We build adjusters for flaps, benches and ventilation frames, and hand cranks now move most of them. We need a small electric linear drive with a position signal to replace the cranks.

1. Volume: 5,000 a year. Our works makes small gearboxes. Assembly is by hand with presses and simple jigs, and any new dies or moulds must serve every stroke.
2. Force: 400 N push and pull at 30% duty on 24 V DC, with short peaks of 800 N. Loads act along the stroke only.
3. Stroke: 150 mm. A 300 mm version must follow with the same made parts.
4. Speed: 40 mm/s unloaded at 24 V. It must also run on 12 V, at about half that.
5. It holds 400 N with the power off.
6. Size at 150 mm of stroke: at most 285 mm end to end when retracted and 65 mm high. Mass at most 720 g without the lead.
7. Mounting: the drive swings between two cheeks, 38 mm apart and 6 mm thick, with 6 mm bores on one axis. The cheeks are fitted from the sides. The body must pass between them, and 5 mm is free outside each.
8. Rod end: a 12 mm pin in a fork with arms 12 mm apart. Some frames set this pin parallel to the cheek bores, others square to them. The fork can hold the rod end against 1.2 Nm of twist.
9. Position: one pulse for every 0.2 mm or less, on a single counter input. The sensor supply is 5 to 24 V.
10. Controller: ours reverses the motor, limits current to 5.5 A and can drop to 4 V. It has no limit-switch inputs.
11. Lead: 500 mm, loose wires at the controller, unplugged at the drive without tools.
12. Dry indoor use, IP20. Users can grease it.

The designer's answer:

**Loads and layout**

1. **Load cases.** The drive sees 400 N both ways in service and 800 N at peak, so each cheek takes 400 N at peak. The fork holds the rod end against twist, so the drive needs no anti-turn guide.

2. **A spindle that slides through a turning nut.** The threaded spindle does not turn. It passes through the gearbox and runs on beside the motor.
   - A motor in line behind the rod needs 150 stroke + 24 nut + 61 motor + 20 sensor + 30 eye = 285 mm before any gear or bearing. That uses the whole limit.
   - A turning screw inside a sliding tube could be short enough, but tube and guide would change with the stroke.
   - Here only the bought spindle changes: 233 mm long for 150 mm of stroke, 383 mm for 300 mm.

3. **Motor 23.5 mm below the spindle.** The motor's radius is 18 mm. The 10 mm spindle then clears it by 23.5 − 18 − 5 = 0.5 mm, and a 9.4 mm thick stop block on the spindle's tail by 0.8 mm. Height is 16 + 23.5 + 18 = 57.5 mm.

**Thread, motor and gears**

4. **Tr10x3 rolled stainless spindle.** At full reach the eye is up to 179 mm from the side pins. Buckling load on the 6.5 mm root is π² × 193,000 × 87.6 / 179² = 5.2 kN. At 300 mm of stroke it is 1.5 kN, still above 800 N.
   - A 2 mm lead would hold a load better, but the nut would have to turn at 1,200 rpm. The thrust bearing in point 7 would then see 2.6 MPa m/s against its limit of 1.8.

5. **12:1 in two spur stages.** The bought motor is wound to idle at 9,900 rpm on 24 V: 9,900 / 12 × 3 / 60 = 41.25 mm/s. At 9,600 rpm it would give just 40 mm/s and leave nothing for drag in the gearbox. One stage at 23.5 mm centres needs a 43 mm wheel, which cannot pass between the cheeks. Two stages at module 0.4, 15 to 36 and 13 to 65 teeth, fit a 32 mm wide gearbox. Both pinions are shifted by +0.5 to avoid undercut.

6. **Torque.** With greased thread friction of 0.10 to 0.15, the thread takes 0.37 to 0.46 Nm at 400 N and the thrust face 0.17 Nm. The nut therefore needs 0.54 to 0.63 Nm. The motor's rated 77 mNm gives 77 × 12 × 0.9 = 0.83 Nm, taking 0.95 for each stage. At 800 N the output teeth carry 1.26 Nm / 13 mm = 97 N, so all the gears are hardened steel.

**Carrying the thrust**

7. **Nut carrier in two flanged PTFE-lined bushes.** The output gear's sleeve holds an acetal nut, and a pressed-on steel cap shuts it in. Each flange has 164 mm² of face: 400 N gives 2.4 MPa, or 1.78 MPa m/s even at idle speed. A pull goes through nut, cap, hardened washer and bush into the housing. A push goes through nut, gear and bush into the cover.

8. **Nut.** Its flanks bear about 1.5 MPa at 0.37 m/s. That is too much for dry acetal, so the spindle must be kept greased.

9. **Guide bushes.** A 6 mm long plastic bush beyond each thrust bush guides the spindle over two pitches. With 0.06 mm of play, the spindle drops by about 0.1 mm at the motor's far end, out of its 0.5 mm clearance. DIN 103 lets the thread's outside be 0.24 mm smaller, which would leave only about 0.15 mm, so the spindle must be ordered to a closer diameter.

10. **Two aluminium castings.** I estimate them at 72 g. In zinc they would weigh about 176 g and raise the mass budget from 640 to 744 g, over the limit. Two dowels align the bores that the castings share. Three M4 screws join them; in an 800 N push each upper screw takes about 295 N.

11. **Side pins.** These are 6 mm shank screws in 42CrMo4, in reamed seats in the housing. With the cheek's middle 7.4 mm from the seat, bending is 400 × 7.4 / 21 = 141 MPa.

**Rod end and stops**

12. **Eye and stop block in zinc.** Each screws on an M6 stud, and a set screw on a flat fixes its angle. The block must lie flat to the motor, so its stud has two flats a quarter turn apart, one for each direction of fork pin. Each fitting is run home and turned back by less than a turn to its flat, which makes the stroke 150 to 152 mm.

**Position signal and wiring**

13. **Sensor on the motor's rear shaft.** A four-pole ring gives two pulses a turn at a Hall switch. One motor turn moves the spindle 0.25 mm, so a pulse is 0.125 mm. The board is soldered to the motor's terminals and also carries a five-pin header.

14. **Lead.** Two wires feed the motor and three serve the sensor. The friction-lock plug enters through a window in the sensor cap.

**Making, at 5,000 a year**

- Housing and cover: die-cast A380 with 1.5° of draft on the flanges, then faced, bored and tapped.
- Eye and stop block: die-cast zinc, drilled and tapped in jigs; the eye's bore is reamed.
- Gears and layshaft: turned, hobbed, hardened and ground. Hobs need free run-out beside the teeth.
- Carrier cap: turned, with a ground journal. Side pins: turned, threaded, slotted and zinc-plated.
- Nut: moulded acetal, then tapped. Sensor cap: moulded PA6.
- Sensor board: etched FR4, populated and soldered.
- Bought: motor, spindle, bushes, washers, ring magnet, Hall switch, header, dowels, screws, label, plug and lead.

**Assembly and service**

1. Press the guide bush, layshaft bush and dowels into the cover.
2. Fit pinion, ring magnet, board and sensor cap to the motor. Screw the motor on from inside the cover.
3. Stand the layshaft with its wheel in the cover, then press in the thrust bush, whose flange reaches over the wheel.
4. Drop the nut into the output gear, press on the cap, add the washer, grease, and set the carrier in.
5. Press the front bushes into the housing, close it over the dowels and tighten three screws.
6. Fit the side pins with threadlocker.
7. Turn the greased spindle through the nut, then fit eye and stop block.
8. Stick on the label and plug in the lead.

To change a spindle, take off the stop block and turn the spindle out forward. The block's set screw gets threadlocker only at installation.

**Check against the brief**

The drive can't be released before the 800 N test, the holding test, the motor's least speed and the controller's stopping are settled.

- 5,000 a year, tools common to every stroke: met; the spindle is bought by length.
- 400 N at 30% duty: torque met, 58 of 77 mNm at worst. Heating and nut wear to be tested.
- 800 N peak: to be tested. It takes an estimated 4.6 to 5.4 A, only 0.1 A inside the controller's limit, and the plug's contacts are rated 4 A and bear this for seconds only. A jam can hold the current at 5.5 A and overheat them and the motor, so the controller must cut the current when the pulses stop. Plug and header need contacts rated for 5.5 A, unless their maker allows peaks as long as the buyer's. If 800 N takes more than 5.5 A, the buyer must be asked for a higher limit.
- Stroke 150 mm: met, 150 to 152 mm.
- 300 mm version: same made parts, met. Beside the motor its drop is still about 0.1 mm; whether the longer rod is straight enough for the 0.4 mm that remains is to be tested.
- 40 mm/s unloaded at 24 V: not shown yet, 41.25 mm/s less the drag in the gearbox. Stalled at 4 V the drive pushes about 0.77 kN, so at 24 V it would push 6 × 0.77 = 4.6 kN. Speed falls evenly with load, so the spare 3% covers drag worth 0.03 × 4,600 = 138 N at the rod. Unloaded, the bushes and nut carry about 2 N of weight and shear their grease, which takes far less. The drag is to be measured along with the 800 N test. A motor that idles 3% slow uses up the whole spare, so its maker must guarantee 9,600 rpm with that drag on it. 12 V gives about half; its pull under load is to be tested too.
- Holding 400 N: to be tested. At friction 0.10 the thread alone would creep with about 0.015 Nm, against 0.17 Nm in the thrust face. Vibration could upset this and let a flap or bench sink on someone. If the drive creeps when shaken at 400 N, it needs a two-way no-back clutch for 400 × 3 / (2π × 12) = 16 mNm between motor and pinion, which holds without current; its room, drag and mass have to be checked.
- Retracted length: met, at most 257 of 285 mm. Height: met, 57.5 of 65 mm.
- Mass: met on the budget of 640 g, against 720 g.
- Cheeks: met, the motor is 36 mm wide and the pins span 54 mm of the 60 mm free.
- Fork: met for both pin directions; the eye is at most 9.8 mm thick. Twist is 0.93 of 1.2 Nm at 800 N.
- Pulses: met, 0.125 mm, if the counter input has a pull-up resistor, as the Hall switch's output is open-drain. If the buyer's input has none, the sensor board must carry it. One channel gives no direction, so the controller must infer it. Sensor supply: met, the Hall switch takes 3.8 to 24 V, with nothing to spare at the top.
- Controller: open. The drive needs no limit switches, but the stops have no buffer. A run into one at 24 V can wedge the spindle, because the rotor still carries an estimated 2 to 3 J. The controller must stop by count and home at 4 V. The buyer has yet to confirm that it can; otherwise the stops need buffers, which aren't in the model yet.
- Lead: met, 500 mm, unplugs by hand.
- IP20: met for dry rooms; the widest opening, the sensor cap's window, is 11.3 mm across, under the 12.5 mm of the test probe. The spindle is open to dust.

design.py (build123d, millimetres) builds the pieces and their assembly, and ends with product, the parts list, where each made piece names the folder of its shop programs. Its other words: bodies: what moves as one, the first standing still; joins: how the copies of a body hold; joints: a tree, each at 0 in the pose drawn; after: joints that move first; holds_by: the pair that keeps a setting, or hand, or load; stops: copies that meet at the end of a range; couples: gears, screws, belts and cables; cables: drawn only; order: each copy with the way it comes from, and how far; show: about six seconds of the product at work; stands: false if it is held, hung or bolted down; mounted: what a wall, door or bench holds; comes_out: pulls right out; beside: lies by the product; carries: the load of its use; yearly: how many are made in a year; spec: the ratings, loads, sizes and flows of such a product; turn: leaves its place by turning; lead: screwed in along its way; drives: what moves each axis; tools: tool points with their payload. Part 1 of 2:

FILE: design.py
"""Linear spindle drive, 12 to 24 V, 400 N, 40 mm/s, with a Hall sensor on the motor.

Pieces are built with z along the spindle (toward the eye, 0 at the gearbox joint) and y up.
"""
from math import acos, atan2, cos, degrees, hypot, pi, radians, sin, sqrt, tan

from build123d import *


# Spindle and nut thread, Tr10x3 to DIN 103
SPINDLE_D, LEAD, FLANK = 10, 3, 15
SPINDLE_ROOT, NUT_BORE = 6.5, 7
GROOVE_TIP, CREST_ROUND = 1.05, 0.4  # width of the groove at its bottom; the crests are rounded as rolled
SPINDLE_L = 233  # sold by length: 233 gives 150 of stroke, 383 gives 300
SPINDLE_CHAMFER = 1
STUD_D, STUD_L, STUD_PITCH = 6, 9.5, 1  # M6 ends
STUD_NECK_D, STUD_NECK_L, STUD_CHAMFER = 4.7, 2, 0.7
# Each fitting is run home, then turned back by less than a turn until its set screw stands on a flat; the flats run out at the tip
STUD_FLAT_AT, STUD_FLAT_L = 2.4, 7
# The block passes the motor with a broad side toward it. Its two flats, in degrees from the eye's, serve a host's
# pin that stands square to the trunnions (as drawn) or parallel to them (a quarter turn back)
BLOCK_FLATS = (0, -90)
THREAD_L = SPINDLE_L - 2 * STUD_L
EXTENDED = 57.5  # from the nose to the eye's shoulder
LEAN = 30  # of eye and stop block from upright, while no pin holds the eye

# Outline that housing and cover share
MOTOR_DROP = 23.5  # from the spindle's axis down to the motor's
SCREW_AT, CORNER_R, BELLY_R = 12, 4, 14.5
PLATE_T = 4
DRAFT, CORE_DRAFT, BLEND = 1.5, 3, 0.5
TOP_SCREWS = [(-SCREW_AT, SCREW_AT), (SCREW_AT, SCREW_AT)]
LOW_SCREW = (0, -33.5)  # enters from the housing's side
DOWELS = [(11.5, -14), (-9.5, -30.5)]
DOWEL_D, DOWEL_L, DOWEL_IN, DOWEL_HOLE_L, DOWEL_PLAY = 3, 8, 5, 6, 0.03
M4_PITCH, M4_CLEAR, M4_CORE, M4_TAPPED, M4_DRILLED = 0.7, 4.5, 3.3, 8.7, 9.9
SPINDLE_WAY, MOUTH_D, MOUTH_L = 11, 11.8, 1.5
LEAD_IN = 0.3

# Gears: 15/36 x 13/65 = 1/12
MODULE, PINION_TEETH, WHEEL_TEETH, LAY_TEETH, GEAR_TEETH = 0.4, 15, 36, 13, 65
SHIFT, BACKLASH, PRESSURE_ANGLE = 0.5, 0.03, 20  # both pinions are shifted out, the layshaft wheel in
FAST_CENTRES = MODULE * (PINION_TEETH + WHEEL_TEETH) / 2
SLOW_CENTRES = MODULE * ((LAY_TEETH + GEAR_TEETH) / 2 + SHIFT)
LAY_DROP = (SLOW_CENTRES**2 - FAST_CENTRES**2 + MOTOR_DROP**2) / (2 * MOTOR_DROP)
LAY_AT = (-sqrt(SLOW_CENTRES**2 - LAY_DROP**2), -LAY_DROP)
MOTOR_AT = (0, -MOTOR_DROP)
PINION_Z, PINION_W = -8, 5
WHEEL_Z, WHEEL_W, WHEEL_BORE = -7.5, 4, 4.5
GEAR_Z, GEAR_W = 0, 5.5
PRESS, PLAY = 0.02, 0.05  # on the diameter: press fits, journals

# Nut carrier and its plain bearings
JOURNAL_D, JOURNAL_L, CARRIER_WAY = 12, 6, 10.6
SLEEVE_D, NUT_D, NUT_L, NUT_Z, NUT_DRAFT, NUT_PLAY, NUT_MOUTH_D = 18.5, 14.6, 24, 2, 0.5, 0.2, 10.6
LUG_W, LUG_L, LUG_D, SLOT_W = 3.8, 5, 17.8, 4
CUP_D, CUP_DEPTH, CUP_FLOOR, CUP_PRESS = 22, 9, 3, 0.05
# PTFE-lined flanged bush to ISO 3547: its flange bears 2.4 MPa at 400 N and at most 0.73 m/s, 1.78 of the 1.8 MPa m/s that it may
BUSH_D, BUSH_L, BUSH_FLANGE_D, BUSH_WALL, BUSH_LEAD, BUSH_JOINT = 14, 6, 20, 1, 0.6, 0.21
BUSH_SEAT_L, SPOT_D, SPOT_DEPTH = 6.5, 20.5, 0.3
THRUST_T, END_FLOAT = 0.5, 0.2  # the float is set by the choice of washer
SLEEVE_END = NUT_Z + NUT_L
REAR_SEAT_Z = GEAR_Z - BUSH_WALL
FRONT_SEAT_Z = SLEEVE_END + CUP_FLOOR + THRUST_T + END_FLOAT + BUSH_WALL

# A plastic bush beyond each bearing guides the spindle over two pitches and keeps its tail off the motor
GUIDE_D, GUIDE_L, GUIDE_PLAY, GUIDE_PRESS = 12, 6, 0.06, 0.04
REAR_GUIDE_Z = REAR_SEAT_Z - BUSH_SEAT_L
FRONT_GUIDE_Z = FRONT_SEAT_Z + BUSH_SEAT_L

# Layshaft and its bushes
LAY_D, LAY_BUSH_D, LAY_VENT_D = 3, 6, 4
LAY_REAR_Z, LAY_REAR_L = -8, 4
LAY_FRONT_Z, LAY_FRONT_L = 6, 6
LAY_TEETH_END, LAY_FLOAT, LAY_PLAY = 5.5, 0.2, 0.03

# Gear housing
NOSE_Z, BARREL_D, NOSE_D, NOSE_EDGE = 47, 30.4, 29.2, 1
SCREW_BOSS_Z = 12.5
LAY_BOSS_D, LAY_BOSS_Z = 10.4, 16
GUSSET_AT, GUSSET_T, GUSSET_FOOT, GUSSET_ANGLE = 5.7, 2.4, 35.4, 44
GEAR_ROOM_D, LAY_ROOM_D = 28, 8.6
BARREL_ROOM_D, BARREL_ROOM_END_D = 24, 22.8
NOSE_POCKET_Z, NOSE_HUB_D, NOSE_RIM_D, PIN_PAD_W, NOSE_RIB_T = 34, 16.6, 25, 10, 1.6
PAD_Z, PAD_W, PAD_H, PAD_RAMP, PAD_FLANK = 35, 14, 0.7, 1.2, 30  # raised round each trunnion
PIN_Z, PIN_FLAT_AT = 41, 14.9

# Trunnion pins: slotted shank screws, tightened on the thread's run-out like studs
PIN_D, PIN_SPAN, PIN_SLOT_W, PIN_SLOT_DEPTH, PIN_CHAMFER = 6, 54, 1, 2, 0.5
PIN_SLOT_TURNS = (-50, 40)
PIN_SEAT_L, PIN_PLAY, PIN_PITCH = 4.8, 0.02, 0.75  # the plain shank bears in a reamed seat, with M6 x 0.75 behind it
PIN_TIP_AT = GUIDE_D / 2 + 0.4  # clear of the guide bush
PIN_THREAD_L = PIN_FLAT_AT - PIN_SEAT_L - PIN_TIP_AT
PIN_L = PIN_SPAN / 2 - PIN_TIP_AT

# Gear cover
SEAT_Z, ROOF_R = -13.5, 22.5
BOSS_Z, BOSS_ROOT_D, BOSS_END_D, BOSS_GAP_W = -17, 18.8, 16.4, 7
RIB_ANGLES, RIB_T, RIB_REACH, RIB_TOE, RIB_Z = (20, 90, 160), 2.2, 15.2, 0.9, -12.5
COVER_WALL, COVER_FLOOR_Z, WHEEL_ROOM_D, HUB_D, DOWEL_BOSS_D = 1.7, -11, 16.2, 20, 5.6
M3_CLEAR = 3.4

# Motor, about its own axis, z = 0 at its front face
MOTOR_D, CAN_L, CAN_WALL, END_CAP_T = 36, 58, 1.5, 2.8
STAKE_W, STAKE_L, STAKES = 5, 2.2, 6
END_NOTCH_ANGLE = 35
SHAFT_D, PILOT_D, PILOT_L, FRONT_PLATE_T = 3.175, 10, 2, 2  # the 1/8 inch shaft of this frame size
MOTOR_SCREWS, MOTOR_TAPPED = [(-9, 0), (9, 0)], 4.5
MOTOR_BUSH_D, MOTOR_BUSH_L = 7, 4
FIELD_Z, FIELD_L, FIELD_BORE, FIELD_ARC = -8, 34, 24, 130
STACK_Z, STACK_L, STACK_D, STACK_SLOTS, END_TURNS = -10, 30, 23.2, 7, 4.5
COMMUTATOR_Z, COMMUTATOR_L, COMMUTATOR_D = -47, 9, 8
BRUSH_Z, BRUSH_W, BRUSH_T, BRUSH_L = -52, 3, 4, 7
TERMINALS, TERMINAL_W, TERMINAL_T, TERMINAL_HOLE = [(0, 7.5), (0, -7.5)], 2, 0.5, 2.2
CAP_SEAT_L, CAP_SEAT_PLAY = 3.3, 0.15
BARB_W, BARB_H, BARB_L, BARB_AT = 4, 0.8, 1.4, 1.3
LABEL_Z, LABEL_L, LABEL_ARC, LABEL_T = -8.3, 44.5, 90, 0.1
END_FACE_Z = -CAN_L - END_CAP_T

# Sensor cap and board, about the motor's axis
CAP_L, CAP_W, CAP_TOP, CAP_BOTTOM, CAP_ARC_R = 19.7, 30.4, 16, -12.4, 18.5
CAP_WALL, CAP_DRAFT, CAP_EDGE = 1.5, 0.5, 0.8
TONGUE_W, SIDE_TONGUE_TOP = 15, 9.8
WINDOW_X, WINDOW_Y = (-13.2, -1.9), (-10.5, 4.9)
WINDOW_NICK_W, WINDOW_NICK_L = 6, 1
CATCH_W, CATCH_PLAY = BARB_W + 1, 0.2
BOARD_T, BOARD_PLAY, BOARD_CORNER = 1.6, 0.35, 1.8
HEADER_AT, WAYS, WAY_PITCH, HEADER_HOLE = (8.7, -2.8), 5, 2.54, 1.2  # KK 254 header, in the board's frame
RING_D, RING_L, RING_GLUE = 8, 5, 0.04  # four poles round its rim
BOARD_HOLE = RING_D + 0.6  # the board lifts off over the ring
HALL_W, HALL_T, HALL_H, HALL_PITCH, HALL_HOLE = 4.1, 1.5, 3, 1.27, 0.75  # SIP-3 package
HALL_GAP, HALL_LEGS = 0.85, 2
HALL_AT = (-RING_D / 2 - HALL_GAP - HALL_T / 2, 0)
HALL_PINS = [(HALL_AT[0], k * HALL_PITCH) for k in (-1, 0, 1)]
BOARD_Z = END_FACE_Z - CAP_SEAT_L
RING_Z = BOARD_Z - BOARD_T - HALL_LEGS - (HALL_H + RING_L) / 2
HEADER_PINS = [(HEADER_AT[0], HEADER_AT[1] + ((WAYS - 1) / 2 - k) * WAY_PITCH) for k in range(WAYS)]

# Eye and stop block
EYE_BORE, EYE_D, EYE_AT, EYE_W, EYE_T, EYE_TIP_T = 12, 18.6, 21, 16, 9.8, 5  # the bore is reamed H7 for a 12 mm pin
EYE_CORED_D, EYE_EDGE = 11.5, 0.9
BLOCK_W, BLOCK_T, BLOCK_L, BLOCK_MOUTH_D, BLOCK_EDGE = 16.4, 9.4, 10.2, 7.4, 1
FITTING_DRAFT = 1.5
M6_CORE, EYE_TAPPED, EYE_DRILLED = 5, 11, 12.5
SET_SCREW_D, SET_SCREW_L, SET_SCREW_AT = 4, 5, 5.2

# Screws
COVER_SCREW_L, MOTOR_SCREW_L, LOCK_WASHER_T = 12, 6, 0.5

PLUG_L, PLUG_W, PLUG_T, PLUG_RIB = 12.8, 13.2, 4.8, 1  # KK 254 housing, five ways at 2.54
PLUG_AT = (-46.5, -45)
WIRE_D, WIRE_PITCH = 1.4, 1.55
LEAD_RUN = [(-24, -41), (2, -39.3), (26, -37.3), (49, -36.8), (69, -41), (91, -56.5)]
HANK_AT, HANK_R, HANK_QUARTERS = (102, -97), 24, 9  # the rest of its 500 mm
WIRE_COLOURS = ["#d01818", "#26302c", "#e8b818", "#a8501e", "#1c6cc0"]  # pins 1 to 5

AXIS_HEIGHT = MOTOR_DROP + MOTOR_D / 2
STROKE = THREAD_L - (NOSE_Z - BOSS_Z)
UP = (Align.CENTER, Align.CENTER, Align.MIN)
DOWN = (Align.CENTER, Align.CENTER, Align.MAX)


def slope(angle):
    return tan(radians(angle))


def half_section(*corners):
    """The section of a round piece, from corners (diameter, z)."""
    with BuildSketch(Plane.XZ) as section:
        Polygon(*[(d / 2, z) for d, z in corners], align=None)
    return section.sketch


def round_body(*steps):
    """A solid about z through steps (diameter, z): a boss, a core, a drilled and chamfered hole."""
    ends = [(0, z) for d, z in (steps[-1], steps[0]) if d]
    with BuildPart() as body:
        revolve(half_section(*steps, *ends), Axis.Z)
    return body.part


def round_core(*steps):
    """A round body whose far edge is blended."""
    with BuildPart() as core:
        add(round_body(*steps))
        fillet([e for e in core.edges().filter_by(GeomType.CIRCLE) if abs(e.center().Z - steps[-1][1]) < 0.01], BLEND)
    return core.part


def inner_edges(part, z):
    """Where ribs and bosses stand on the face at z."""
    face = part.faces().filter_by(Plane.XY).filter_by_position(Axis.Z, z - 0.01, z + 0.01)[0]
    return [edge for wire in face.inner_wires() for edge in wire.edges()]


def seat(d, mouth, end, lead_in=LEAD_IN):
    """A bore from mouth to end, with its lead-in chamfer."""
    way = 1 if end > mouth else -1
    return round_body((d + 2 * lead_in, mouth), (d, mouth + way * lead_in), (d, end))


def carrier_seats(spot, way):
    """From the spot face for a carrier bush outward: its seat, chamfered for the flange's bend, then the guide's."""
    step = spot + way * BUSH_SEAT_L
    with BuildPart() as seats:
        add(round_body((SPOT_D, spot - way * BUSH_WALL), (SPOT_D, spot)))
        add(seat(BUSH_D, spot, step, BUSH_WALL))
        add(seat(GUIDE_D, step, step + way * GUIDE_L))
    return seats.part


def spindle_way(mouth, way):
    """The spindle's way into a casting from outside, with its cast lead-in."""
    return round_body((MOUTH_D, mouth), (SPINDLE_WAY, mouth + way * MOUTH_L), (SPINDLE_WAY, mouth + way * GUIDE_L))


def blind_m4(way):
    """A blind M4 hole from z = 0."""
    point = M4_DRILLED + M4_CORE / 2 * slope(20)
    return round_body((4, 0), (4, way * M4_TAPPED), (M4_CORE, way * M4_TAPPED), (M4_CORE, way * M4_DRILLED), (0, way * point))


def drafted(outline, height, angle, edge=0):
    """An outline drawn up (or down) with draft, its far edge rounded."""
    with BuildPart() as body:
        extrude(outline, abs(height), dir=(0, 0, 1), taper=angle)
        if edge:
            fillet(body.edges().group_by(Axis.Z)[-1], edge)
        if height < 0:
            mirror(about=Plane.XY.offset(outline.vertices()[0].Z), mode=Mode.REPLACE)
    return body.part


def gearbox_outline(z=0, inset=0, roof=0):
    """The flange: two screw corners above, a half round about the motor below; roof cuts it down to the motor seat."""
    rise = SCREW_AT + MOTOR_DROP
    side = atan2(rise, SCREW_AT) - acos((BELLY_R - CORNER_R) / hypot(rise, SCREW_AT))
    corner, belly = CORNER_R - inset, BELLY_R - inset
    top = (SCREW_AT, SCREW_AT + corner)
    upper = (SCREW_AT + corner * cos(side), SCREW_AT + corner * sin(side))
    lower = (belly * cos(side), belly * sin(side) - MOTOR_DROP)
    left_top, left_upper, left_lower = [(-x, y) for x, y in (top, upper, lower)]
    with BuildSketch(Plane.XY.offset(z)) as outline:
        with BuildLine():
            Line(lower, upper)
            RadiusArc(upper, top, -corner)
            Line(top, left_top)
            RadiusArc(left_top, left_upper, -corner)
            Line(left_upper, left_lower)
            ThreePointArc(left_lower, (0, -MOTOR_DROP - belly), lower)
        make_face()
        if roof:
            with Locations(MOTOR_AT):
                Circle(roof - inset, mode=Mode.INTERSECT)
            fillet([v for v in outline.vertices() if v.Y > -MOTOR_DROP + 1 and abs(v.X) > BELLY_R / 2], 1.2)
    return outline.sketch


def tip_diameter(teeth, shift):
    return MODULE * (teeth + 2 + 2 * shift)


def gear_outline(teeth, shift, z):
    """Involute spur teeth, one of them on +x."""
    alpha = radians(PRESSURE_ANGLE)
    pitch = MODULE * teeth / 2
    base, tip, root = pitch * cos(alpha), tip_diameter(teeth, shift) / 2, pitch - MODULE * (1.25 - shift)
    thickness = MODULE * (pi / 2 + 2 * shift * tan(alpha)) - BACKLASH

    def flank(r, tooth, side):
        roll = acos(min(base / r, 1))
        angle = 2 * pi * tooth / teeth + side * (thickness / (2 * pitch) + tan(alpha) - alpha - tan(roll) + roll)
        return r * cos(angle), r * sin(angle)

    foot = max(base, root)
    radii = [foot + (tip - foot) * share for share in (0, 0.15, 0.4, 0.7, 1)]
    with BuildSketch(Plane.XY.offset(z)) as outline:
        with BuildLine():
            for k in range(teeth):
                for side in (-1, 1):
                    Spline([flank(r, k, side) for r in radii])
                    if root < base:
                        Line(flank(root, k, side), flank(base, k, side))
                RadiusArc(flank(tip, k, -1), flank(tip, k, 1), -tip)
                RadiusArc(flank(root, k, 1), flank(root, k + 1, -1), -root)
        make_face()
    return outline.sketch


def thread_turn():
    """One turn of the spindle's right-hand groove, centred on z = 0 where it crosses +x."""
    root, top, clear = SPINDLE_ROOT / 2, SPINDLE_D / 2 - CREST_ROUND, SPINDLE_D / 2 + 0.1
    half_width = GROOVE_TIP / 2 + (top - root) * slope(FLANK)
    with BuildSketch(Plane.XZ) as section:
        with BuildLine():
            floor = Line((root, 0), (root, GROOVE_TIP / 2))
            side = Line(floor @ 1, (top, half_width))
            crest = TangentArc(side @ 1, (clear, half_width + CREST_ROUND), tangent=side % 1)
            Line(crest @ 1, (clear, 0))
            mirror(about=Plane.XZ)
        make_face()
    with BuildPart() as turn:
        sweep(section.sketch, Edge.make_helix(LEAD, LEAD, (root + clear) / 2), is_frenet=True)
    return turn.part


# ---------------------------------------------------------------- castings


def nose_pockets():
    """Four cored pockets in the nose; pads for the trunnions stay between them."""
    with BuildPart() as pockets:
        for z in (NOSE_POCKET_Z, NOSE_Z):
            inset = (NOSE_Z - z) * slope(CORE_DRAFT)
            with BuildSketch(Plane.XY.offset(z)) as outline:
                Circle(NOSE_RIM_D / 2 - inset)
                Circle(NOSE_HUB_D / 2 + inset, mode=Mode.SUBTRACT)
                with Locations((NOSE_RIB_T / 2 + inset, PIN_PAD_W / 2 + inset)):
                    Rectangle(NOSE_D, NOSE_D, align=Align.MIN, mode=Mode.INTERSECT)
                fillet(outline.vertices(), 1.5 - inset)
        loft()
        fillet(pockets.edges().group_by(Axis.Z)[0], BLEND)
        mirror(about=Plane.YZ)
        mirror(about=Plane.XZ)
    return pockets.part


def barrel_d(z):
    return BARREL_D + (NOSE_D - BARREL_D) * (z - PLATE_T) / (NOSE_Z - PLATE_T)


def trunnion_pads():
    """The barrel is thickened on both sides of its nose, with ramps all round."""
    foot = sqrt(NOSE_D**2 - PAD_W**2) / 2
    with BuildPart() as pads:
        top = PAD_Z + PAD_RAMP
        add(round_body((barrel_d(PAD_Z) - 0.2, PAD_Z), (barrel_d(top) + 2 * PAD_H, top), (NOSE_D + 2 * PAD_H, NOSE_Z)))
        fillet(pads.edges().sort_by(Axis.Z)[-1], NOSE_EDGE)
        with BuildSketch(Plane.XY.offset(PAD_Z)):
            with PolarLocations(foot, 2, start_angle=0):
                Trapezoid(PAD_W, 3, 90 - PAD_FLANK, rotation=-90, align=(Align.CENTER, Align.MIN))
            Rectangle(2 * foot, PAD_W)
        extrude(amount=NOSE_Z - PAD_Z, mode=Mode.INTERSECT)
    return pads.part


def housing_shell():
    """The gear housing as the die shapes it, without holes."""
    corner_r = CORNER_R - PLATE_T * slope(DRAFT)
    with BuildPart() as gusset:
        with BuildSketch(Plane.XY.offset(PLATE_T)):
            with Locations((0, -GUSSET_FOOT - 1)):
                Rectangle(GUSSET_T, GUSSET_FOOT - 10, align=(Align.CENTER, Align.MIN))
        extrude(amount=GUSSET_FOOT - 11, taper=1)
        split(bisect_by=Plane((0, -GUSSET_FOOT, PLATE_T), z_dir=(0, cos(radians(GUSSET_ANGLE)), -sin(radians(GUSSET_ANGLE)))))
    with BuildSketch(Plane.XY.offset(PLATE_T)) as screw_bosses:
        Circle(BARREL_D / 2 - 0.05)
        with Locations(TOP_SCREWS):
            Circle(corner_r)
        fillet(screw_bosses.vertices(), 2 * BLEND)
    with BuildSketch(Plane.XY.offset(PLATE_T)) as lay_boss:
        with Locations(LAY_AT):
            Circle(LAY_BOSS_D / 2)
    with BuildPart() as housing:
        add(drafted(gearbox_outline(), PLATE_T, DRAFT))
        with Locations((-GUSSET_AT, 0), (GUSSET_AT, 0)):
            add(gusset.part)
        add(round_body((BARREL_D, PLATE_T), (NOSE_D, NOSE_Z)))
        fillet([*housing.edges(Select.NEW), *inner_edges(housing.part, PLATE_T)], BLEND)
        fillet(housing.edges().sort_by(Axis.Z)[-1], NOSE_EDGE)
        add(trunnion_pads())
        add(drafted(screw_bosses.sketch, SCREW_BOSS_Z - PLATE_T, DRAFT, edge=0.8))
        add(drafted(lay_boss.sketch, LAY_BOSS_Z - PLATE_T, DRAFT, edge=0.8))
        # rooms for the output gear, the nut carrier and the layshaft's pinion
        narrower = 2 * LAY_FRONT_Z * slope(CORE_DRAFT)
        add(round_core((GEAR_ROOM_D, 0), (GEAR_ROOM_D - narrower, LAY_FRONT_Z)), mode=Mode.SUBTRACT)
        add(round_core((BARREL_ROOM_D, LAY_FRONT_Z), (BARREL_ROOM_END_D, FRONT_SEAT_Z - SPOT_DEPTH)), mode=Mode.SUBTRACT)
        with Locations(LAY_AT):
            add(round_core((LAY_ROOM_D, 0), (LAY_ROOM_D - narrower, LAY_FRONT_Z)), mode=Mode.SUBTRACT)
        add(nose_pockets(), mode=Mode.SUBTRACT)
    return housing.part


def make_gear_housing():
    with BuildPart() as housing:
        add(housing_shell())
        add(carrier_seats(FRONT_SEAT_Z, 1), mode=Mode.SUBTRACT)
        add(spindle_way(NOSE_Z, -1), mode=Mode.SUBTRACT)
        with Locations(LAY_AT):
            add(seat(LAY_BUSH_D, LAY_FRONT_Z, LAY_FRONT_Z + LAY_FRONT_L), mode=Mode.SUBTRACT)
            add(round_body((LAY_VENT_D, LAY_FRONT_Z), (LAY_VENT_D, LAY_FRONT_Z + LAY_FRONT_L + 1)), mode=Mode.SUBTRACT)
        with Locations(TOP_SCREWS):
            add(blind_m4(1), mode=Mode.SUBTRACT)
        with Locations(LOW_SCREW):
            Cylinder(M4_CLEAR / 2, PLATE_T, align=UP, mode=Mode.SUBTRACT)
        with Locations(DOWELS):
            add(seat(DOWEL_D + DOWEL_PLAY, 0, PLATE_T), mode=Mode.SUBTRACT)
        # trunnion flats and seats
        with Locations((0, 0, PAD_Z)):
            with PolarLocations(PIN_FLAT_AT, 2):
                Box(2, NOSE_D, NOSE_Z, align=(Align.MIN, Align.CENTER, Align.MIN), mode=Mode.SUBTRACT)
        with Locations(*[Location((0, 0, PIN_Z), (0, turn, 0)) for turn in (90, -90)]):
            add(seat(PIN_D, PIN_FLAT_AT, 0), mode=Mode.SUBTRACT)
    return housing.part


def cover_rib():
    """A gusset between the cover's boss and its plate, along +x, with rounded edges."""
    inner = BOSS_END_D / 2 - 1
    fall = (RIB_Z + PLATE_T) * (RIB_REACH - inner) / (RIB_REACH - BOSS_END_D / 2)
    with BuildPart() as rib:
        with BuildSketch(Plane.XZ):
            Polygon((inner, -PLATE_T), (inner, fall - PLATE_T), (RIB_REACH - 0.1, -PLATE_T - RIB_TOE), (RIB_REACH, -PLATE_T), align=None)
        extrude(amount=RIB_T, both=True)
        for side in (1, -1):
            split(bisect_by=Plane((0, side * RIB_T / 2, -PLATE_T), z_dir=(0, -side, slope(2))))
        fillet([e for e in rib.edges() if e.center().Z < -PLATE_T - 0.1 and e.center().X > inner + 0.1], BLEND)
    return rib.part


def cover_shell():
    """The gear cover as the die shapes it, without holes."""
    with BuildSketch() as room:
        add(gearbox_outline(inset=COVER_WALL, roof=ROOF_R))
        Circle(HUB_D / 2, mode=Mode.SUBTRACT)
        with Locations(LOW_SCREW):
            Circle(CORNER_R, mode=Mode.SUBTRACT)
        with Locations(DOWELS):
            Circle(DOWEL_BOSS_D / 2, mode=Mode.SUBTRACT)
        fillet(room.vertices(), 1)
    with BuildPart() as cover:
        add(round_body((BOSS_ROOT_D, -PLATE_T), (BOSS_END_D, BOSS_Z)))
        fillet(cover.edges().sort_by(Axis.Z)[0], BLEND)
        # the boss is hollowed under its end for the motor
        with Locations(MOTOR_AT):
            add(round_body((MOTOR_D + 0.5, SEAT_Z), (MOTOR_D + 0.9, BOSS_Z)), mode=Mode.SUBTRACT)
        add(drafted(gearbox_outline(), -PLATE_T, DRAFT))
        with Locations(*[Rot(0, 0, angle) for angle in RIB_ANGLES]):
            add(cover_rib())
        fillet([*cover.edges(Select.NEW), *inner_edges(cover.part, -PLATE_T)], BLEND)
        add(drafted(gearbox_outline(-PLATE_T, PLATE_T * slope(DRAFT), ROOF_R), SEAT_Z + PLATE_T, DRAFT, edge=BLEND))
        # rooms for the first stage and the output gear
        add(drafted(room.sketch, COVER_FLOOR_Z, DRAFT, edge=BLEND), mode=Mode.SUBTRACT)
        with Locations(LAY_AT):
            add(round_core((WHEEL_ROOM_D, 0), (WHEEL_ROOM_D + 2 * LAY_REAR_Z * slope(CORE_DRAFT), LAY_REAR_Z)), mode=Mode.SUBTRACT)
            add(round_body((LAY_BUSH_D + 3.6, COVER_FLOOR_Z), (LAY_BUSH_D + 3.2, LAY_REAR_Z)))
        add(round_core((GEAR_ROOM_D, 0), (GEAR_ROOM_D - 0.5, REAR_SEAT_Z + SPOT_DEPTH)), mode=Mode.SUBTRACT)
    return cover.part


def spindle_mouth():
    """The spindle's way through the cover's boss, open toward the motor."""
    with BuildSketch(Plane.XY.offset(BOSS_Z)) as gap:
        Rectangle(BOSS_GAP_W, BOSS_END_D / 2, align=(Align.CENTER, Align.MAX))
    return drafted(gap.sketch, SEAT_Z - BOSS_Z, CORE_DRAFT)


def make_gear_cover():
    with BuildPart() as cover:
        add(cover_shell())
        add(spindle_mouth(), mode=Mode.SUBTRACT)
        add(carrier_seats(REAR_SEAT_Z, -1), mode=Mode.SUBTRACT)
        add(spindle_way(BOSS_Z, 1), mode=Mode.SUBTRACT)
        with Locations(LAY_AT):
            add(seat(LAY_BUSH_D, LAY_REAR_Z, LAY_REAR_Z - LAY_REAR_L), mode=Mode.SUBTRACT)
            Cylinder(LAY_VENT_D / 2, -SEAT_Z, align=DOWN, mode=Mode.SUBTRACT)
        # the motor's pilot and screws
        with Locations((*MOTOR_AT, COVER_FLOOR_Z)):
            Cylinder(PILOT_D / 2, COVER_FLOOR_Z - SEAT_Z, align=DOWN, mode=Mode.SUBTRACT)
            with Locations(MOTOR_SCREWS):
                Cylinder(M3_CLEAR / 2, COVER_FLOOR_Z - SEAT_Z, align=DOWN, mode=Mode.SUBTRACT)
        with Locations(TOP_SCREWS):
            Cylinder(M4_CLEAR / 2, PLATE_T, align=DOWN, mode=Mode.SUBTRACT)
        with Locations(LOW_SCREW):
            add(blind_m4(-1), mode=Mode.SUBTRACT)
        with Locations(DOWELS):
            add(seat(DOWEL_D - PRESS, 0, -DOWEL_HOLE_L), mode=Mode.SUBTRACT)  # the bought dowel is at size
    return cover.part


def eye_blank():
    """The eye as cast, z = 0 at its shoulder; the die parts on x = 0."""
    with BuildPart() as eye:
        with BuildSketch(Plane.YZ) as outline:
            Rectangle(EYE_W, EYE_AT, align=(Align.CENTER, Align.MIN))
            with Locations((0, EYE_AT)):
                Circle(EYE_D / 2)
            fillet(outline.vertices().group_by(Axis.Y)[0], 1)
            fillet([v for v in outline.vertices() if 2 < v.Y < EYE_AT - 1], 3)
        extrude(amount=EYE_T, taper=FITTING_DRAFT)
        thinning = (EYE_T - EYE_TIP_T) / 2 / (EYE_AT + EYE_D / 2)
        split(bisect_by=Plane((EYE_T / 2, 0, 0), z_dir=(-1, 0, -thinning)))
        with Locations(Location((0, 0, EYE_AT), (0, 90, 0))):
            add(round_body((EYE_CORED_D, 0), (EYE_CORED_D + 2 * EYE_T * slope(FITTING_DRAFT), EYE_T)), mode=Mode.SUBTRACT)
        fillet(eye.faces().sort_by(Axis.X)[-1].edges(), EYE_EDGE)
        mirror(about=Plane.YZ)
    return eye.part


def make_eye():
    with BuildPart() as eye:
        add(eye_blank())
        with Locations(Location((0, 0, EYE_AT), (0, 90, 0))):
            Cylinder(EYE_BORE / 2, EYE_T, mode=Mode.SUBTRACT)
        point = EYE_DRILLED + M6_CORE / 2 * slope(31)
        add(round_body((STUD_D, 0), (STUD_D, EYE_TAPPED), (M6_CORE, EYE_TAPPED), (M6_CORE, EYE_DRILLED), (0, point)), mode=Mode.SUBTRACT)
        with Locations(Location((0, 0, SET_SCREW_AT), (-90, 0, 0))):
            Cylinder(SET_SCREW_D / 2, EYE_W, align=UP, mode=Mode.SUBTRACT)
    return eye.part


def block_blank():
    """The stop block as cast, z = 0 at its shoulder; the die parts at half its length."""
    with BuildPart() as block:
        with BuildSketch(Plane.XY.offset(BLOCK_L / 2)):
            RectangleRounded(BLOCK_T, BLOCK_W, 1.4)
        extrude(amount=BLOCK_L / 2, taper=FITTING_DRAFT)
        fillet(block.edges().group_by(Axis.Z)[-1], BLOCK_EDGE)
        mirror(about=Plane.XY.offset(BLOCK_L / 2))
    return block.part


def make_stop_block():
    with BuildPart() as block:
        add(block_blank())
        add(round_body((STUD_D, 0), (STUD_D, BLOCK_L - (BLOCK_MOUTH_D - STUD_D) / 2), (BLOCK_MOUTH_D, BLOCK_L)), mode=Mode.SUBTRACT)
        with Locations(Location((0, 0, SET_SCREW_AT), (-90, 0, 0))):
            Cylinder(SET_SCREW_D / 2, BLOCK_W, align=UP, mode=Mode.SUBTRACT)
    return block.part


# ---------------------------------------------------------------- spindle, nut and gears


def spindle_end():
    """Corners (diameter, depth from the tip) of either end of the spindle."""
    return [
        (STUD_D - 2 * STUD_CHAMFER, 0),
        (STUD_D, STUD_CHAMFER),
        (STUD_D, STUD_L - STUD_NECK_L),
        (STUD_NECK_D, STUD_L - STUD_NECK_L),
        (STUD_NECK_D, STUD_L),
        (SPINDLE_D - 2 * SPINDLE_CHAMFER, STUD_L),
        (SPINDLE_D, STUD_L + SPINDLE_CHAMFER),
    ]


def make_spindle():
    """Rolled rod with machined ends; z = 0 at the stop block's shoulder, the eye's flat toward +y."""
    tip = THREAD_L + STUD_L
    with BuildPart() as spindle:
        add(round_body(*[(d, depth - STUD_L) for d, depth in spindle_end()], *[(d, tip - depth) for d, depth in spindle_end()[::-1]]))
        flats = [Pos(0, 0, tip - STUD_FLAT_L / 2), *(Pos(0, 0, STUD_FLAT_L / 2 - STUD_L) * Rot(0, 0, turn) for turn in BLOCK_FLATS)]
        with Locations(*[place * Pos(0, STUD_FLAT_AT) for place in flats]):
            Box(STUD_D, STUD_D, STUD_FLAT_L, align=(Align.CENTER, Align.MIN, Align.CENTER), mode=Mode.SUBTRACT)
        groove = thread_turn()
        with Locations(*[(0, 0, k * LEAD) for k in range(-1, int(THREAD_L / LEAD) + 2)]):
            add(groove, mode=Mode.SUBTRACT)
    return spindle.part


def nut_mouth(z, way):
    """The countersink that leads the spindle into the nut."""
    return round_body((NUT_MOUTH_D, z), (SPINDLE_ROOT, z + way * (NUT_MOUTH_D - SPINDLE_ROOT) / 2))


def nut_blank():
    """The nut's outside as moulded, z = 0 at its small end; two lugs take the torque."""
    top, large = NUT_L - NUT_PLAY, NUT_D - NUT_PLAY
    with BuildPart() as nut:
        add(round_body((large - 2 * top * slope(NUT_DRAFT), 0), (large, top)))
        with BuildSketch(Plane.XY.offset(top)) as lugs:
            Rectangle(LUG_D, LUG_W)
        add(drafted(lugs.sketch, 0.5 - LUG_L, NUT_DRAFT))
        add(nut_mouth(0, 1), mode=Mode.SUBTRACT)
        add(nut_mouth(top, -1), mode=Mode.SUBTRACT)
    return nut.part


def make_nut():
    with BuildPart() as nut:
        add(nut_blank())
        Cylinder(SPINDLE_D / 2, NUT_L, align=UP, mode=Mode.SUBTRACT)  # tapped Tr10x3, drawn at the major diameter
    return nut.part


def journal(shoulder, way, stock=0):
    """Corners (diameter, z) of a journal of the nut carrier, from its end to its shoulder; stock is left for grinding."""
    d, end, lead = JOURNAL_D - PLAY + 2 * stock, shoulder + way * JOURNAL_L, LEAD_IN + stock
    return [(d - 2 * lead, end), (d, end - way * lead), (d, shoulder + way * stock)]


def sleeve_steps():
    """Corners (diameter, z) of the output gear's sleeve, from its mouth to the teeth."""
    tight, step = SLEEVE_D + CUP_PRESS, SLEEVE_END - CUP_DEPTH - 0.3
    return [(tight - 2 * LEAD_IN, SLEEVE_END), (tight, SLEEVE_END - LEAD_IN), (tight, step), (CUP_D, step), (CUP_D, GEAR_Z + GEAR_W)]


def make_output_gear():
    """Gear, rear journal, thrust face and the sleeve that holds the nut, in one."""
    with BuildPart() as gear:
        extrude(gear_outline(GEAR_TEETH, 0, GEAR_Z), GEAR_W)
        add(round_body(*journal(GEAR_Z, -1)))
        add(round_body(*sleeve_steps()))
        add(seat(NUT_D, SLEEVE_END, NUT_Z), mode=Mode.SUBTRACT)
        Cylinder(CARRIER_WAY / 2, 2 * SLEEVE_END, mode=Mode.SUBTRACT)
        with Locations((0, 0, SLEEVE_END)):
            Box(2 * SLEEVE_D, SLOT_W, LUG_L, align=DOWN, mode=Mode.SUBTRACT)
    return gear.part


def carrier_cap_steps():
    return [*journal(CUP_FLOOR, 1), (CUP_D - 1, CUP_FLOOR), (CUP_D, CUP_FLOOR - 0.5), (CUP_D, -CUP_DEPTH)]


def make_carrier_cap():
    """Shuts the nut in and carries the front journal; z = 0 at its floor."""
    with BuildPart() as cap:
        add(round_body(*carrier_cap_steps()))
        add(seat(SLEEVE_D, -CUP_DEPTH, 0), mode=Mode.SUBTRACT)
        Cylinder(CARRIER_WAY / 2, CUP_FLOOR + JOURNAL_L, align=UP, mode=Mode.SUBTRACT)
    return cap.part


def layshaft_steps(stock=0):
    """Corners (diameter, z) of the layshaft from either end to its teeth; stock is left on the seats for grinding."""
    pivot, wheel_seat = LAY_D - LAY_PLAY + stock, WHEEL_BORE + PRESS + stock
    rear, front = LAY_REAR_Z + LAY_FLOAT, LAY_FRONT_Z - LAY_FLOAT
    start, end = LAY_REAR_Z - LAY_REAR_L, LAY_FRONT_Z + LAY_FRONT_L
    lead = LEAD_IN + stock / 2
    behind = [(pivot - 2 * lead, start), (pivot, start + lead), (pivot, rear), (wheel_seat - 2 * lead, rear), (wheel_seat, rear + lead), (wheel_seat, WHEEL_Z + WHEEL_W)]
    ahead = [(pivot - 2 * lead, end), (pivot, end - lead), (pivot, front), (WHEEL_BORE, front), (WHEEL_BORE, LAY_TEETH_END)]
    return behind, ahead


def make_layshaft():
    behind, ahead = layshaft_steps()
    with BuildPart() as shaft:
        extrude(gear_outline(LAY_TEETH, SHIFT, WHEEL_Z + WHEEL_W), LAY_TEETH_END - WHEEL_Z - WHEEL_W)
        add(round_body(*behind))
        add(round_body(*ahead))
    return shaft.part


def make_layshaft_wheel():
    with BuildPart() as wheel:
        extrude(gear_outline(WHEEL_TEETH, -SHIFT, 0), WHEEL_W)
        add(seat(WHEEL_BORE, WHEEL_W, 0), mode=Mode.SUBTRACT)
    return wheel.part


def make_motor_pinion():
    with BuildPart() as pinion:
        extrude(gear_outline(PINION_TEETH, SHIFT, 0), PINION_W)
        add(seat(SHAFT_D - PRESS, 0, PINION_W), mode=Mode.SUBTRACT)  # ground H6, for the bought shaft's h6
    return pinion.part


def trunnion_pin_steps():
    """Corners (diameter, z) from the threaded tip, z = 0, to the slotted end."""
    shank = PIN_D - PIN_PLAY
    return [(shank - 2 * PIN_CHAMFER, 0), (shank, PIN_CHAMFER), (shank, PIN_L - PIN_CHAMFER), (shank - 2 * PIN_CHAMFER, PIN_L)]


def make_trunnion_pin():
    with BuildPart() as pin:
        add(round_body(*trunnion_pin_steps()))
        with Locations((0, 0, PIN_L)):
            Box(2 * PIN_D, PIN_SLOT_W, PIN_SLOT_DEPTH, align=DOWN, mode=Mode.SUBTRACT)
    return pin.part


# ---------------------------------------------------------------- sensor


def cap_outline(z=0, inset=0):
    """The sensor cap's section: a box whose upper corners follow the motor."""
    with BuildSketch(Plane.XY.offset(z)) as outline:
        with Locations((0, CAP_BOTTOM + inset)):
            Rectangle(CAP_W - 2 * inset, CAP_TOP - CAP_BOTTOM - 2 * inset, align=(Align.CENTER, Align.MIN))
        with BuildSketch(mode=Mode.PRIVATE) as crown:
            Circle(CAP_ARC_R - inset)
            Rectangle(2 * CAP_W, CAP_W, align=(Align.CENTER, Align.MAX))
        add(crown.sketch, mode=Mode.INTERSECT)
        fillet(outline.vertices().group_by(Axis.Y)[0], 0.4 if inset else 1.2)
    return outline.sketch


def cap_room():
    return drafted(cap_outline(inset=CAP_WALL), CAP_WALL - CAP_L, CAP_DRAFT)


def cap_window():
    """The plug's window in the cap's end, with a nick in its lower rim."""
    with BuildPart() as window:
        with Locations((WINDOW_X[0], WINDOW_Y[0], -CAP_L)):
            Box(WINDOW_X[1] - WINDOW_X[0], WINDOW_Y[1] - WINDOW_Y[0], CAP_WALL, align=Align.MIN)
            Box(WINDOW_NICK_W, 3, WINDOW_NICK_L, align=(Align.MIN, Align.MAX, Align.MIN))
    return window.part


def cap_catches():
    """The bar that leaves a window in the lower tongue and a pocket in the upper one, for the motor's barbs."""
    with BuildPart() as bar:
        with Locations((0, CAP_TOP - CAP_WALL + BARB_H, CATCH_PLAY - BARB_AT)):
            Box(CATCH_W, 2 * CAP_W, BARB_L + 2 * CATCH_PLAY, align=(Align.CENTER, Align.MAX, Align.MAX))
            with Locations((0, -2 * BARB_H - 1)):
                Box(CATCH_W, 2 * CAP_W, CATCH_W, align=(Align.CENTER, Align.MAX, Align.MAX))
    return bar.part


def cap_notches():
    """The corners are cut back for the board, which leaves four springy tongues."""
    with BuildSketch() as corners:
        Rectangle(2 * CAP_W, 2 * CAP_W)
        Rectangle(TONGUE_W, 2 * CAP_W, mode=Mode.SUBTRACT)
        with Locations((0, CAP_BOTTOM + CAP_WALL + 0.6)):
            Rectangle(2 * CAP_W, SIDE_TONGUE_TOP - CAP_BOTTOM - CAP_WALL - 0.6, align=(Align.CENTER, Align.MIN), mode=Mode.SUBTRACT)
    return drafted(corners.sketch, -CAP_SEAT_L - BOARD_T - BOARD_PLAY, CORE_DRAFT)


def make_sensor_cap():
    """z = 0 at its mouth."""
    with BuildPart() as cap:
        add(drafted(cap_outline(), -CAP_L, CAP_DRAFT, edge=CAP_EDGE))
        add(cap_room(), mode=Mode.SUBTRACT)
        add(cap_notches(), mode=Mode.SUBTRACT)
        add(cap_window(), mode=Mode.SUBTRACT)
        add(cap_catches(), mode=Mode.SUBTRACT)
    return cap.part


def board_corners():
    side = CAP_W / 2 - CAP_WALL - BOARD_PLAY
    low, high = CAP_BOTTOM + CAP_WALL + BOARD_PLAY, CAP_TOP - CAP_WALL - BOARD_PLAY
    right = [(side - BOARD_CORNER, low), (side, low + BOARD_CORNER), (side, high - BOARD_CORNER), (side - BOARD_CORNER, high)]
    return right + [(-x, y) for x, y in right[::-1]]


def make_sensor_board():
    with BuildPart() as board:
        with BuildSketch():
            Polygon(*board_corners(), align=None)
            Circle(BOARD_HOLE / 2, mode=Mode.SUBTRACT)
            with Locations(TERMINALS):
                Circle(TERMINAL_HOLE / 2, mode=Mode.SUBTRACT)
            with Locations(HEADER_PINS):
                Circle(HEADER_HOLE / 2, mode=Mode.SUBTRACT)
            with Locations(HALL_PINS):
                Circle(HALL_HOLE / 2, mode=Mode.SUBTRACT)
        extrude(amount=BOARD_T)
    return board.part


# ---------------------------------------------------------------- bought: motor


def make_motor_can():
    with BuildPart() as can:
        Cylinder(MOTOR_D / 2, CAN_L, align=DOWN)
        chamfer(can.edges().filter_by(GeomType.CIRCLE), 0.4)
        with Locations((0, 0, -FRONT_PLATE_T)):
            Cylinder(MOTOR_D / 2 - CAN_WALL, CAN_L, align=DOWN, mode=Mode.SUBTRACT)
        # notches in which the front plate is staked
        with PolarLocations(MOTOR_D / 2, STAKES, start_angle=180 / STAKES):
            Box(CAN_WALL + 0.4, STAKE_W, STAKE_L, align=DOWN, mode=Mode.SUBTRACT)
            with Locations((0, 0, -STAKE_L)):
                Box(0.8, STAKE_W / 2, 1, align=DOWN, mode=Mode.SUBTRACT)
        add(round_body((PILOT_D - 0.03, 0), (PILOT_D - 0.03, PILOT_L - 0.5), (PILOT_D - 1, PILOT_L)))
        Cylinder(MOTOR_BUSH_D / 2, MOTOR_BUSH_L, mode=Mode.SUBTRACT)
        with Locations(MOTOR_SCREWS):
            Cylinder(2.5, MOTOR_TAPPED, align=DOWN)
            Cylinder(1.5, MOTOR_TAPPED, align=DOWN, mode=Mode.SUBTRACT)
    return can.part


def make_motor_magnet():
    with BuildPart() as magnet:
        outer = MOTOR_D - 2 * CAN_WALL
        revolve(half_section((FIELD_BORE, FIELD_Z), (outer, FIELD_Z), (outer, FIELD_Z - FIELD_L), (FIELD_BORE, FIELD_Z - FIELD_L)), Axis.Z, FIELD_ARC)
    return magnet.part


def make_motor_bush():
    with BuildPart() as bush:
        Cylinder(MOTOR_BUSH_D / 2, MOTOR_BUSH_L)
        Cylinder((SHAFT_D + LAY_PLAY) / 2, MOTOR_BUSH_L, mode=Mode.SUBTRACT)
    return bush.part


def make_motor_end_cap():
    """Brush holder and rear bearing plate, with the seat and barbs for the sensor cap."""
    bore = MOTOR_D - 2 * CAN_WALL
    with BuildPart() as cap:
        add(round_body((MOTOR_D - 1.4, END_FACE_Z), (MOTOR_D - 0.4, END_FACE_Z + 0.5), (MOTOR_D - 0.4, -CAN_L), (bore, -CAN_L), (bore, -CAN_L + 4), (bore - 3, -CAN_L + 4), (bore - 3, -CAN_L)))
        angles = [turn + way * END_NOTCH_ANGLE for turn in (0, 180) for way in (-1, 1)]
        with Locations(*[Rot(0, 0, angle) * Pos(MOTOR_D / 2, 0, -CAN_L) for angle in angles]):
            Box(2 * CAN_WALL, STAKE_W, END_CAP_T, align=DOWN, mode=Mode.SUBTRACT)
        # brush guides
        with PolarLocations(COMMUTATOR_D / 2 + 1, 2, start_angle=90):
            with Locations((0, 0, -CAN_L)):
                Box(BRUSH_L + 3.8, BRUSH_W + 2, BRUSH_Z + CAN_L + BRUSH_T / 2 + 1, align=(Align.MIN, Align.CENTER, Align.MIN))
            with Locations((0, 0, BRUSH_Z)):
                Box(BRUSH_L + 3, BRUSH_W + 0.1, BRUSH_T + 0.1, align=(Align.MIN, Align.CENTER, Align.CENTER), mode=Mode.SUBTRACT)
        # seat for board and sensor cap
        extrude(cap_outline(END_FACE_Z, CAP_WALL + CAP_SEAT_PLAY), CAP_SEAT_L, dir=(0, 0, -1))
        extrude(cap_outline(END_FACE_Z, 2 * CAP_WALL + CAP_SEAT_PLAY), CAP_SEAT_L, dir=(0, 0, -1), mode=Mode.SUBTRACT)
        with BuildSketch(Plane.YZ):
            for wall, way in ((CAP_TOP, 1), (CAP_BOTTOM, -1)):
                foot, z = wall - way * (CAP_WALL + CAP_SEAT_PLAY), END_FACE_Z - BARB_AT
                Polygon(*[(foot, z - BARB_L), (foot + way * BARB_H, z - 0.2), (foot + way * BARB_H, z), (foot, z)][::way], align=None)
        extrude(amount=BARB_W / 2, both=True)
        with Locations((0, 0, END_FACE_Z)):
            Cylinder(MOTOR_BUSH_D / 2 + 1.5, MOTOR_BUSH_L - END_CAP_T + 1, align=DOWN)
        with Locations((0, 0, -CAN_L)):
            Cylinder(MOTOR_BUSH_D / 2, MOTOR_BUSH_L, align=DOWN, mode=Mode.SUBTRACT)
            Cylinder(SHAFT_D / 2 + 0.5, CAN_L, align=DOWN, mode=Mode.SUBTRACT)
        with Locations(TERMINALS):
            add(make_motor_terminal(), mode=Mode.SUBTRACT)
    return cap.part


def make_motor_terminal():
    with BuildPart() as terminal:
        with Locations((0, 0, BRUSH_Z - BRUSH_T / 2)):
            Box(TERMINAL_W, TERMINAL_T, BRUSH_Z - BRUSH_T / 2 - BOARD_Z + BOARD_T + 1.2, align=DOWN)
    return terminal.part


def make_motor_brush():
    with BuildPart() as brush:
        with Locations((COMMUTATOR_D / 2, 0, BRUSH_Z)):
            Box(BRUSH_L, BRUSH_W, BRUSH_T, align=(Align.MIN, Align.CENTER, Align.CENTER))
    return brush.part


def make_motor_brush_spring():
    with BuildPart() as spring:
        with Locations(Location((COMMUTATOR_D / 2 + BRUSH_L, 0, BRUSH_Z), (0, 90, 0))):
            Cylinder(1.4, 4, align=UP)
            Cylinder(1.1, 4, align=UP, mode=Mode.SUBTRACT)
    return spring.part


def armature_slots(z):
    with BuildSketch(Plane.XY.offset(z)) as slots:
        Circle(STACK_D / 2 - 1.4)
        Circle(4.5, mode=Mode.SUBTRACT)
        with PolarLocations(STACK_D / 4, STACK_SLOTS):
            Rectangle(STACK_D / 2, 2.6, mode=Mode.SUBTRACT)
    return slots.sketch

def make_motor_rotor():
    """Shaft and laminated stack."""
    front, rear = PINION_Z + PINION_W - SEAT_Z, RING_Z - 0.5
    with BuildPart() as rotor:
        with Locations((0, 0, STACK_Z)):
            Cylinder(STACK_D / 2, STACK_L, align=DOWN)
            with PolarLocations(STACK_D / 2, STACK_SLOTS, start_angle=180 / STACK_SLOTS):
                Box(4, 1.6, STACK_L, align=DOWN, mode=Mode.SUBTRACT)
        extrude(armature_slots(STACK_Z), STACK_L, dir=(0, 0, -1), mode=Mode.SUBTRACT)
        add(round_body((SHAFT_D - 2 * LEAD_IN, rear), (SHAFT_D, rear + LEAD_IN), (SHAFT_D, front - LEAD_IN), (SHAFT_D - 2 * LEAD_IN, front)))
        # spacers that run against the bushes
        add(round_body((5, STACK_Z), (5, -MOTOR_BUSH_L / 2 - 0.1)))
        add(round_body((5, 0.1 - CAN_L), (5, COMMUTATOR_Z - COMMUTATOR_L)))
    return rotor.part


def make_motor_winding():
    """Coils and commutator."""
    coil_d, stack_end = STACK_D - 2.6, STACK_Z - STACK_L
    with BuildPart() as winding:
        add(round_body((coil_d, STACK_Z), (coil_d - 5, STACK_Z + END_TURNS)))
        Cylinder(2.5, -STACK_Z, align=DOWN, mode=Mode.SUBTRACT)
        extrude(armature_slots(STACK_Z), STACK_L, dir=(0, 0, -1))
        add(round_body((coil_d, stack_end), (coil_d - 5, stack_end - END_TURNS), (COMMUTATOR_D, COMMUTATOR_Z), (COMMUTATOR_D, COMMUTATOR_Z - COMMUTATOR_L)))
        Cylinder(SHAFT_D / 2, CAN_L, align=DOWN, mode=Mode.SUBTRACT)
    return winding.part


def make_label():
    """A blank film."""
    with BuildPart() as label:
        with BuildSketch(Plane.YZ):
            with Locations((0, LABEL_Z)):
                RectangleRounded(MOTOR_D * sin(radians(LABEL_ARC / 2)), LABEL_L, 1.5, align=(Align.CENTER, Align.MAX))
        extrude(amount=-MOTOR_D)
        Cylinder(MOTOR_D / 2 + LABEL_T, CAN_L, align=DOWN, mode=Mode.INTERSECT)
        Cylinder(MOTOR_D / 2, CAN_L, align=DOWN, mode=Mode.SUBTRACT)
    return label.part


# ---------------------------------------------------------------- bought: small parts


def ring(outer, bore, length, edge=0):
    with BuildPart() as part:
        Cylinder(outer / 2, length, align=UP)
        Cylinder(bore / 2, length, align=UP, mode=Mode.SUBTRACT)
        if edge:
            chamfer(part.edges().filter_by(GeomType.CIRCLE), edge)
    return part.part


def make_rear_layshaft_bush():
    return ring(LAY_BUSH_D + PRESS, LAY_D, LAY_REAR_L, 0.2)


def make_front_layshaft_bush():
    return ring(LAY_BUSH_D + PRESS, LAY_D, LAY_FRONT_L, 0.2)


def make_carrier_bush():
    """Rolled steel strip lined with bronze and PTFE; z = 0 under the flange, the body below."""
    with BuildPart() as bush:
        tip = BUSH_D - 2 * BUSH_LEAD * slope(20)
        add(round_body((tip, -BUSH_L), (BUSH_D, BUSH_LEAD - BUSH_L), (BUSH_D, 0), (BUSH_FLANGE_D, 0), (BUSH_FLANGE_D, BUSH_WALL)))
        Cylinder(JOURNAL_D / 2, 3 * BUSH_L, mode=Mode.SUBTRACT)
        fillet(bush.edges().filter_by(GeomType.CIRCLE).group_by(Axis.Z)[-1].sort_by(SortBy.RADIUS)[0], 0.9 * BUSH_WALL)
        Box(BUSH_JOINT, BUSH_FLANGE_D, 3 * BUSH_L, align=(Align.CENTER, Align.MAX, Align.CENTER), mode=Mode.SUBTRACT)
    return bush.part


def make_guide_bush():
    return ring(GUIDE_D + GUIDE_PRESS, SPINDLE_D + GUIDE_PLAY, GUIDE_L, 0.2)


def make_thrust_washer():
    return ring(BUSH_FLANGE_D, JOURNAL_D + 0.15, THRUST_T)


def make_sensor_magnet():
    return ring(RING_D, SHAFT_D + RING_GLUE, RING_L, 0.2)


def make_dowel():
    with BuildPart() as dowel:
        Cylinder(DOWEL_D / 2, DOWEL_L, align=UP)
        chamfer(dowel.edges().filter_by(GeomType.CIRCLE), LEAD_IN)
    return dowel.part


def pan_screw(d, length, head_d, head_h):
    """ISO 7045, with its cross recess."""
    with BuildPart() as screw:
        with BuildSketch(Plane.XZ):
            with BuildLine():
                Polyline((0, head_h), (0, -length), (0.38 * d, -length), (d / 2, 0.12 * d - length), (d / 2, 0), (head_d / 2, 0), (head_d / 2, 0.6 * head_h))
                TangentArc((0, head_h), (head_d / 2, 0.6 * head_h), tangent=(1, 0))
            make_face()
        revolve(axis=Axis.Z)
        fillet([e for e in screw.edges().filter_by(GeomType.CIRCLE) if abs(e.center().Z - 0.6 * head_h) < 0.01], d / 6)
        for plane in (Plane.XZ, Plane.YZ):
            with BuildSketch(plane):
                Polygon((-0.15 * d, 0.25 * head_h), (0.15 * d, 0.25 * head_h), (0.56 * d, head_h), (-0.56 * d, head_h), align=None)
            extrude(amount=d / 8, both=True, mode=Mode.SUBTRACT)
    return screw.part


def make_cover_screw():
    return pan_screw(4, COVER_SCREW_L, 8, 3.1)


def make_motor_screw():
    return pan_screw(3, MOTOR_SCREW_L, 5.6, 2.4)


def make_lock_washer():
    """DIN 6798 A, pressed flat."""
    with BuildPart() as washer:
        with BuildSketch():
            Circle(4)
            Circle(2.15, mode=Mode.SUBTRACT)
            with PolarLocations(4, 11):
                Rectangle(1.8, 0.5, mode=Mode.SUBTRACT)
        extrude(amount=LOCK_WASHER_T)
    return washer.part


def make_set_screw():
    """ISO 4026."""
    with BuildPart() as screw:
        add(round_body((SET_SCREW_D - 0.9, -SET_SCREW_L), (SET_SCREW_D, 0.5 - SET_SCREW_L), (SET_SCREW_D, 0)))
        with BuildSketch():
            RegularPolygon(1, 6, major_radius=False)
        extrude(amount=-2, mode=Mode.SUBTRACT)
    return screw.part


def make_hall_switch():
    """Stands on its three legs beside the ring; z = 0 on the board."""
    with BuildPart() as chip:
        with Locations((0, 0, HALL_LEGS)):
            Box(HALL_T, HALL_W, HALL_H, align=UP)
            chamfer(chip.edges().filter_by(Axis.Z).group_by(Axis.X)[-1], HALL_T / 2)
            with GridLocations(0, HALL_PITCH, 1, 3):
                Box(0.41, 0.43, HALL_LEGS + BOARD_T + 0.8, align=DOWN)
    return chip.part


def make_header():
    """KK 254 friction-lock header, five ways; z = 0 on the board."""
    with BuildPart() as header:
        Box(5.8, WAYS * WAY_PITCH, 3.2, align=UP)
        with Locations((-2.4, 0)):
            Box(1, (WAYS - 1) * WAY_PITCH, 11.7, align=UP)
        with Locations((0, 0, -3.4)):
            with GridLocations(0, WAY_PITCH, 1, WAYS):
                Box(0.64, 0.64, 14.2, align=UP)
    return header.part


def make_plug():
    """KK 254 crimp housing, five ways, lying on its ribs; the wires leave at x = 0."""
    with BuildPart() as plug:
        with Locations((0, 0, PLUG_RIB)):
            Box(PLUG_L, PLUG_W, PLUG_T, align=(Align.MAX, Align.CENTER, Align.MIN))
        fillet(plug.edges().filter_by(Axis.X).group_by(Axis.Z)[-1], 0.4)
        with Locations((-PLUG_L, 0)):
            with GridLocations(0, PLUG_W - 1, 1, 2):  # polarising ribs
                Box(2.2, 1, PLUG_RIB, align=(Align.MIN, Align.CENTER, Align.MIN))
        with GridLocations(0, WAY_PITCH, 1, WAYS):
            with Locations((1.2 - PLUG_L, 0, PLUG_RIB + PLUG_T)):  # windows for the contacts' lances
                Box(3.6, 0.7, 1, align=(Align.MIN, Align.CENTER, Align.MAX), mode=Mode.SUBTRACT)
                with Locations((3.6, 0)):
                    Box(0.6, 1.3, 1, align=DOWN, mode=Mode.SUBTRACT)
            with Locations((-PLUG_L, 0, PLUG_RIB + 1.8)):  # mouths for the header's pins
                Box(8, 1.2, 1.2, align=(Align.MIN, Align.CENTER, Align.CENTER), mode=Mode.SUBTRACT)
            with Locations((0, 0, PLUG_RIB + PLUG_T / 2)):  # wire entries
                Box(3, 1.8, 3, align=(Align.MAX, Align.CENTER, Align.CENTER), mode=Mode.SUBTRACT)
    return plug.part


# ---------------------------------------------------------------- places

DRIVE = Plane((0, 0, AXIS_HEIGHT), x_dir=(0, 1, 0), z_dir=(1, 0, 0)).location
MOTOR = DRIVE * Pos(*MOTOR_AT, SEAT_Z)
LAYSHAFT = DRIVE * Pos(*LAY_AT)
BOARD = MOTOR * Pos(0, 0, BOARD_Z) * Rot(0, 180, 0)
PLUG = Pos(*PLUG_AT)
FLIP = Rot(0, 180, 0)

# each pair of gears stands tooth to gap
TO_SPINDLE = degrees(atan2(-LAY_AT[1], -LAY_AT[0]))
TO_MOTOR = degrees(atan2(MOTOR_AT[1] - LAY_AT[1], -LAY_AT[0]))
GEAR_TURN = TO_SPINDLE + 180 + 180 / GEAR_TEETH
PINION_TURN = TO_MOTOR + 180 + 180 / PINION_TEETH
SPINDLE_Z = NOSE_Z + EXTENDED - THREAD_L
SPINDLE = DRIVE * Pos(0, 0, SPINDLE_Z) * Rot(0, 0, -LEAN)
EYE = SPINDLE * Pos(0, 0, THREAD_L)
BLOCK = SPINDLE * FLIP
SET_SCREW = Location((0, STUD_FLAT_AT + SET_SCREW_L, SET_SCREW_AT), (-90, 0, 0))

if __name__ == "__main__":
    bush, guide, dowel, pin = make_carrier_bush(), make_guide_bush(), make_dowel(), make_trunnion_pin()
    cover_screw, lock_washer, motor_screw, set_screw = make_cover_screw(), make_lock_washer(), make_motor_screw(), make_set_screw()
    magnet, motor_bush, terminal = make_motor_magnet(), make_motor_bush(), make_motor_terminal()
    brush, brush_spring = make_motor_brush(), make_motor_brush_spring()
    screw_seats = [DRIVE * Pos(*at, -PLATE_T) * FLIP for at in TOP_SCREWS] + [DRIVE * Pos(*LOW_SCREW, PLATE_T)]
    assembly = Compound(children=[
        DRIVE * make_gear_housing(),  # Gear housing-1
        DRIVE * make_gear_cover(),  # Gear cover-1
        *[DRIVE * Pos(*at, -DOWEL_IN) * dowel for at in DOWELS],  # Dowel
        *[place * lock_washer for place in screw_seats],  # Lock washer
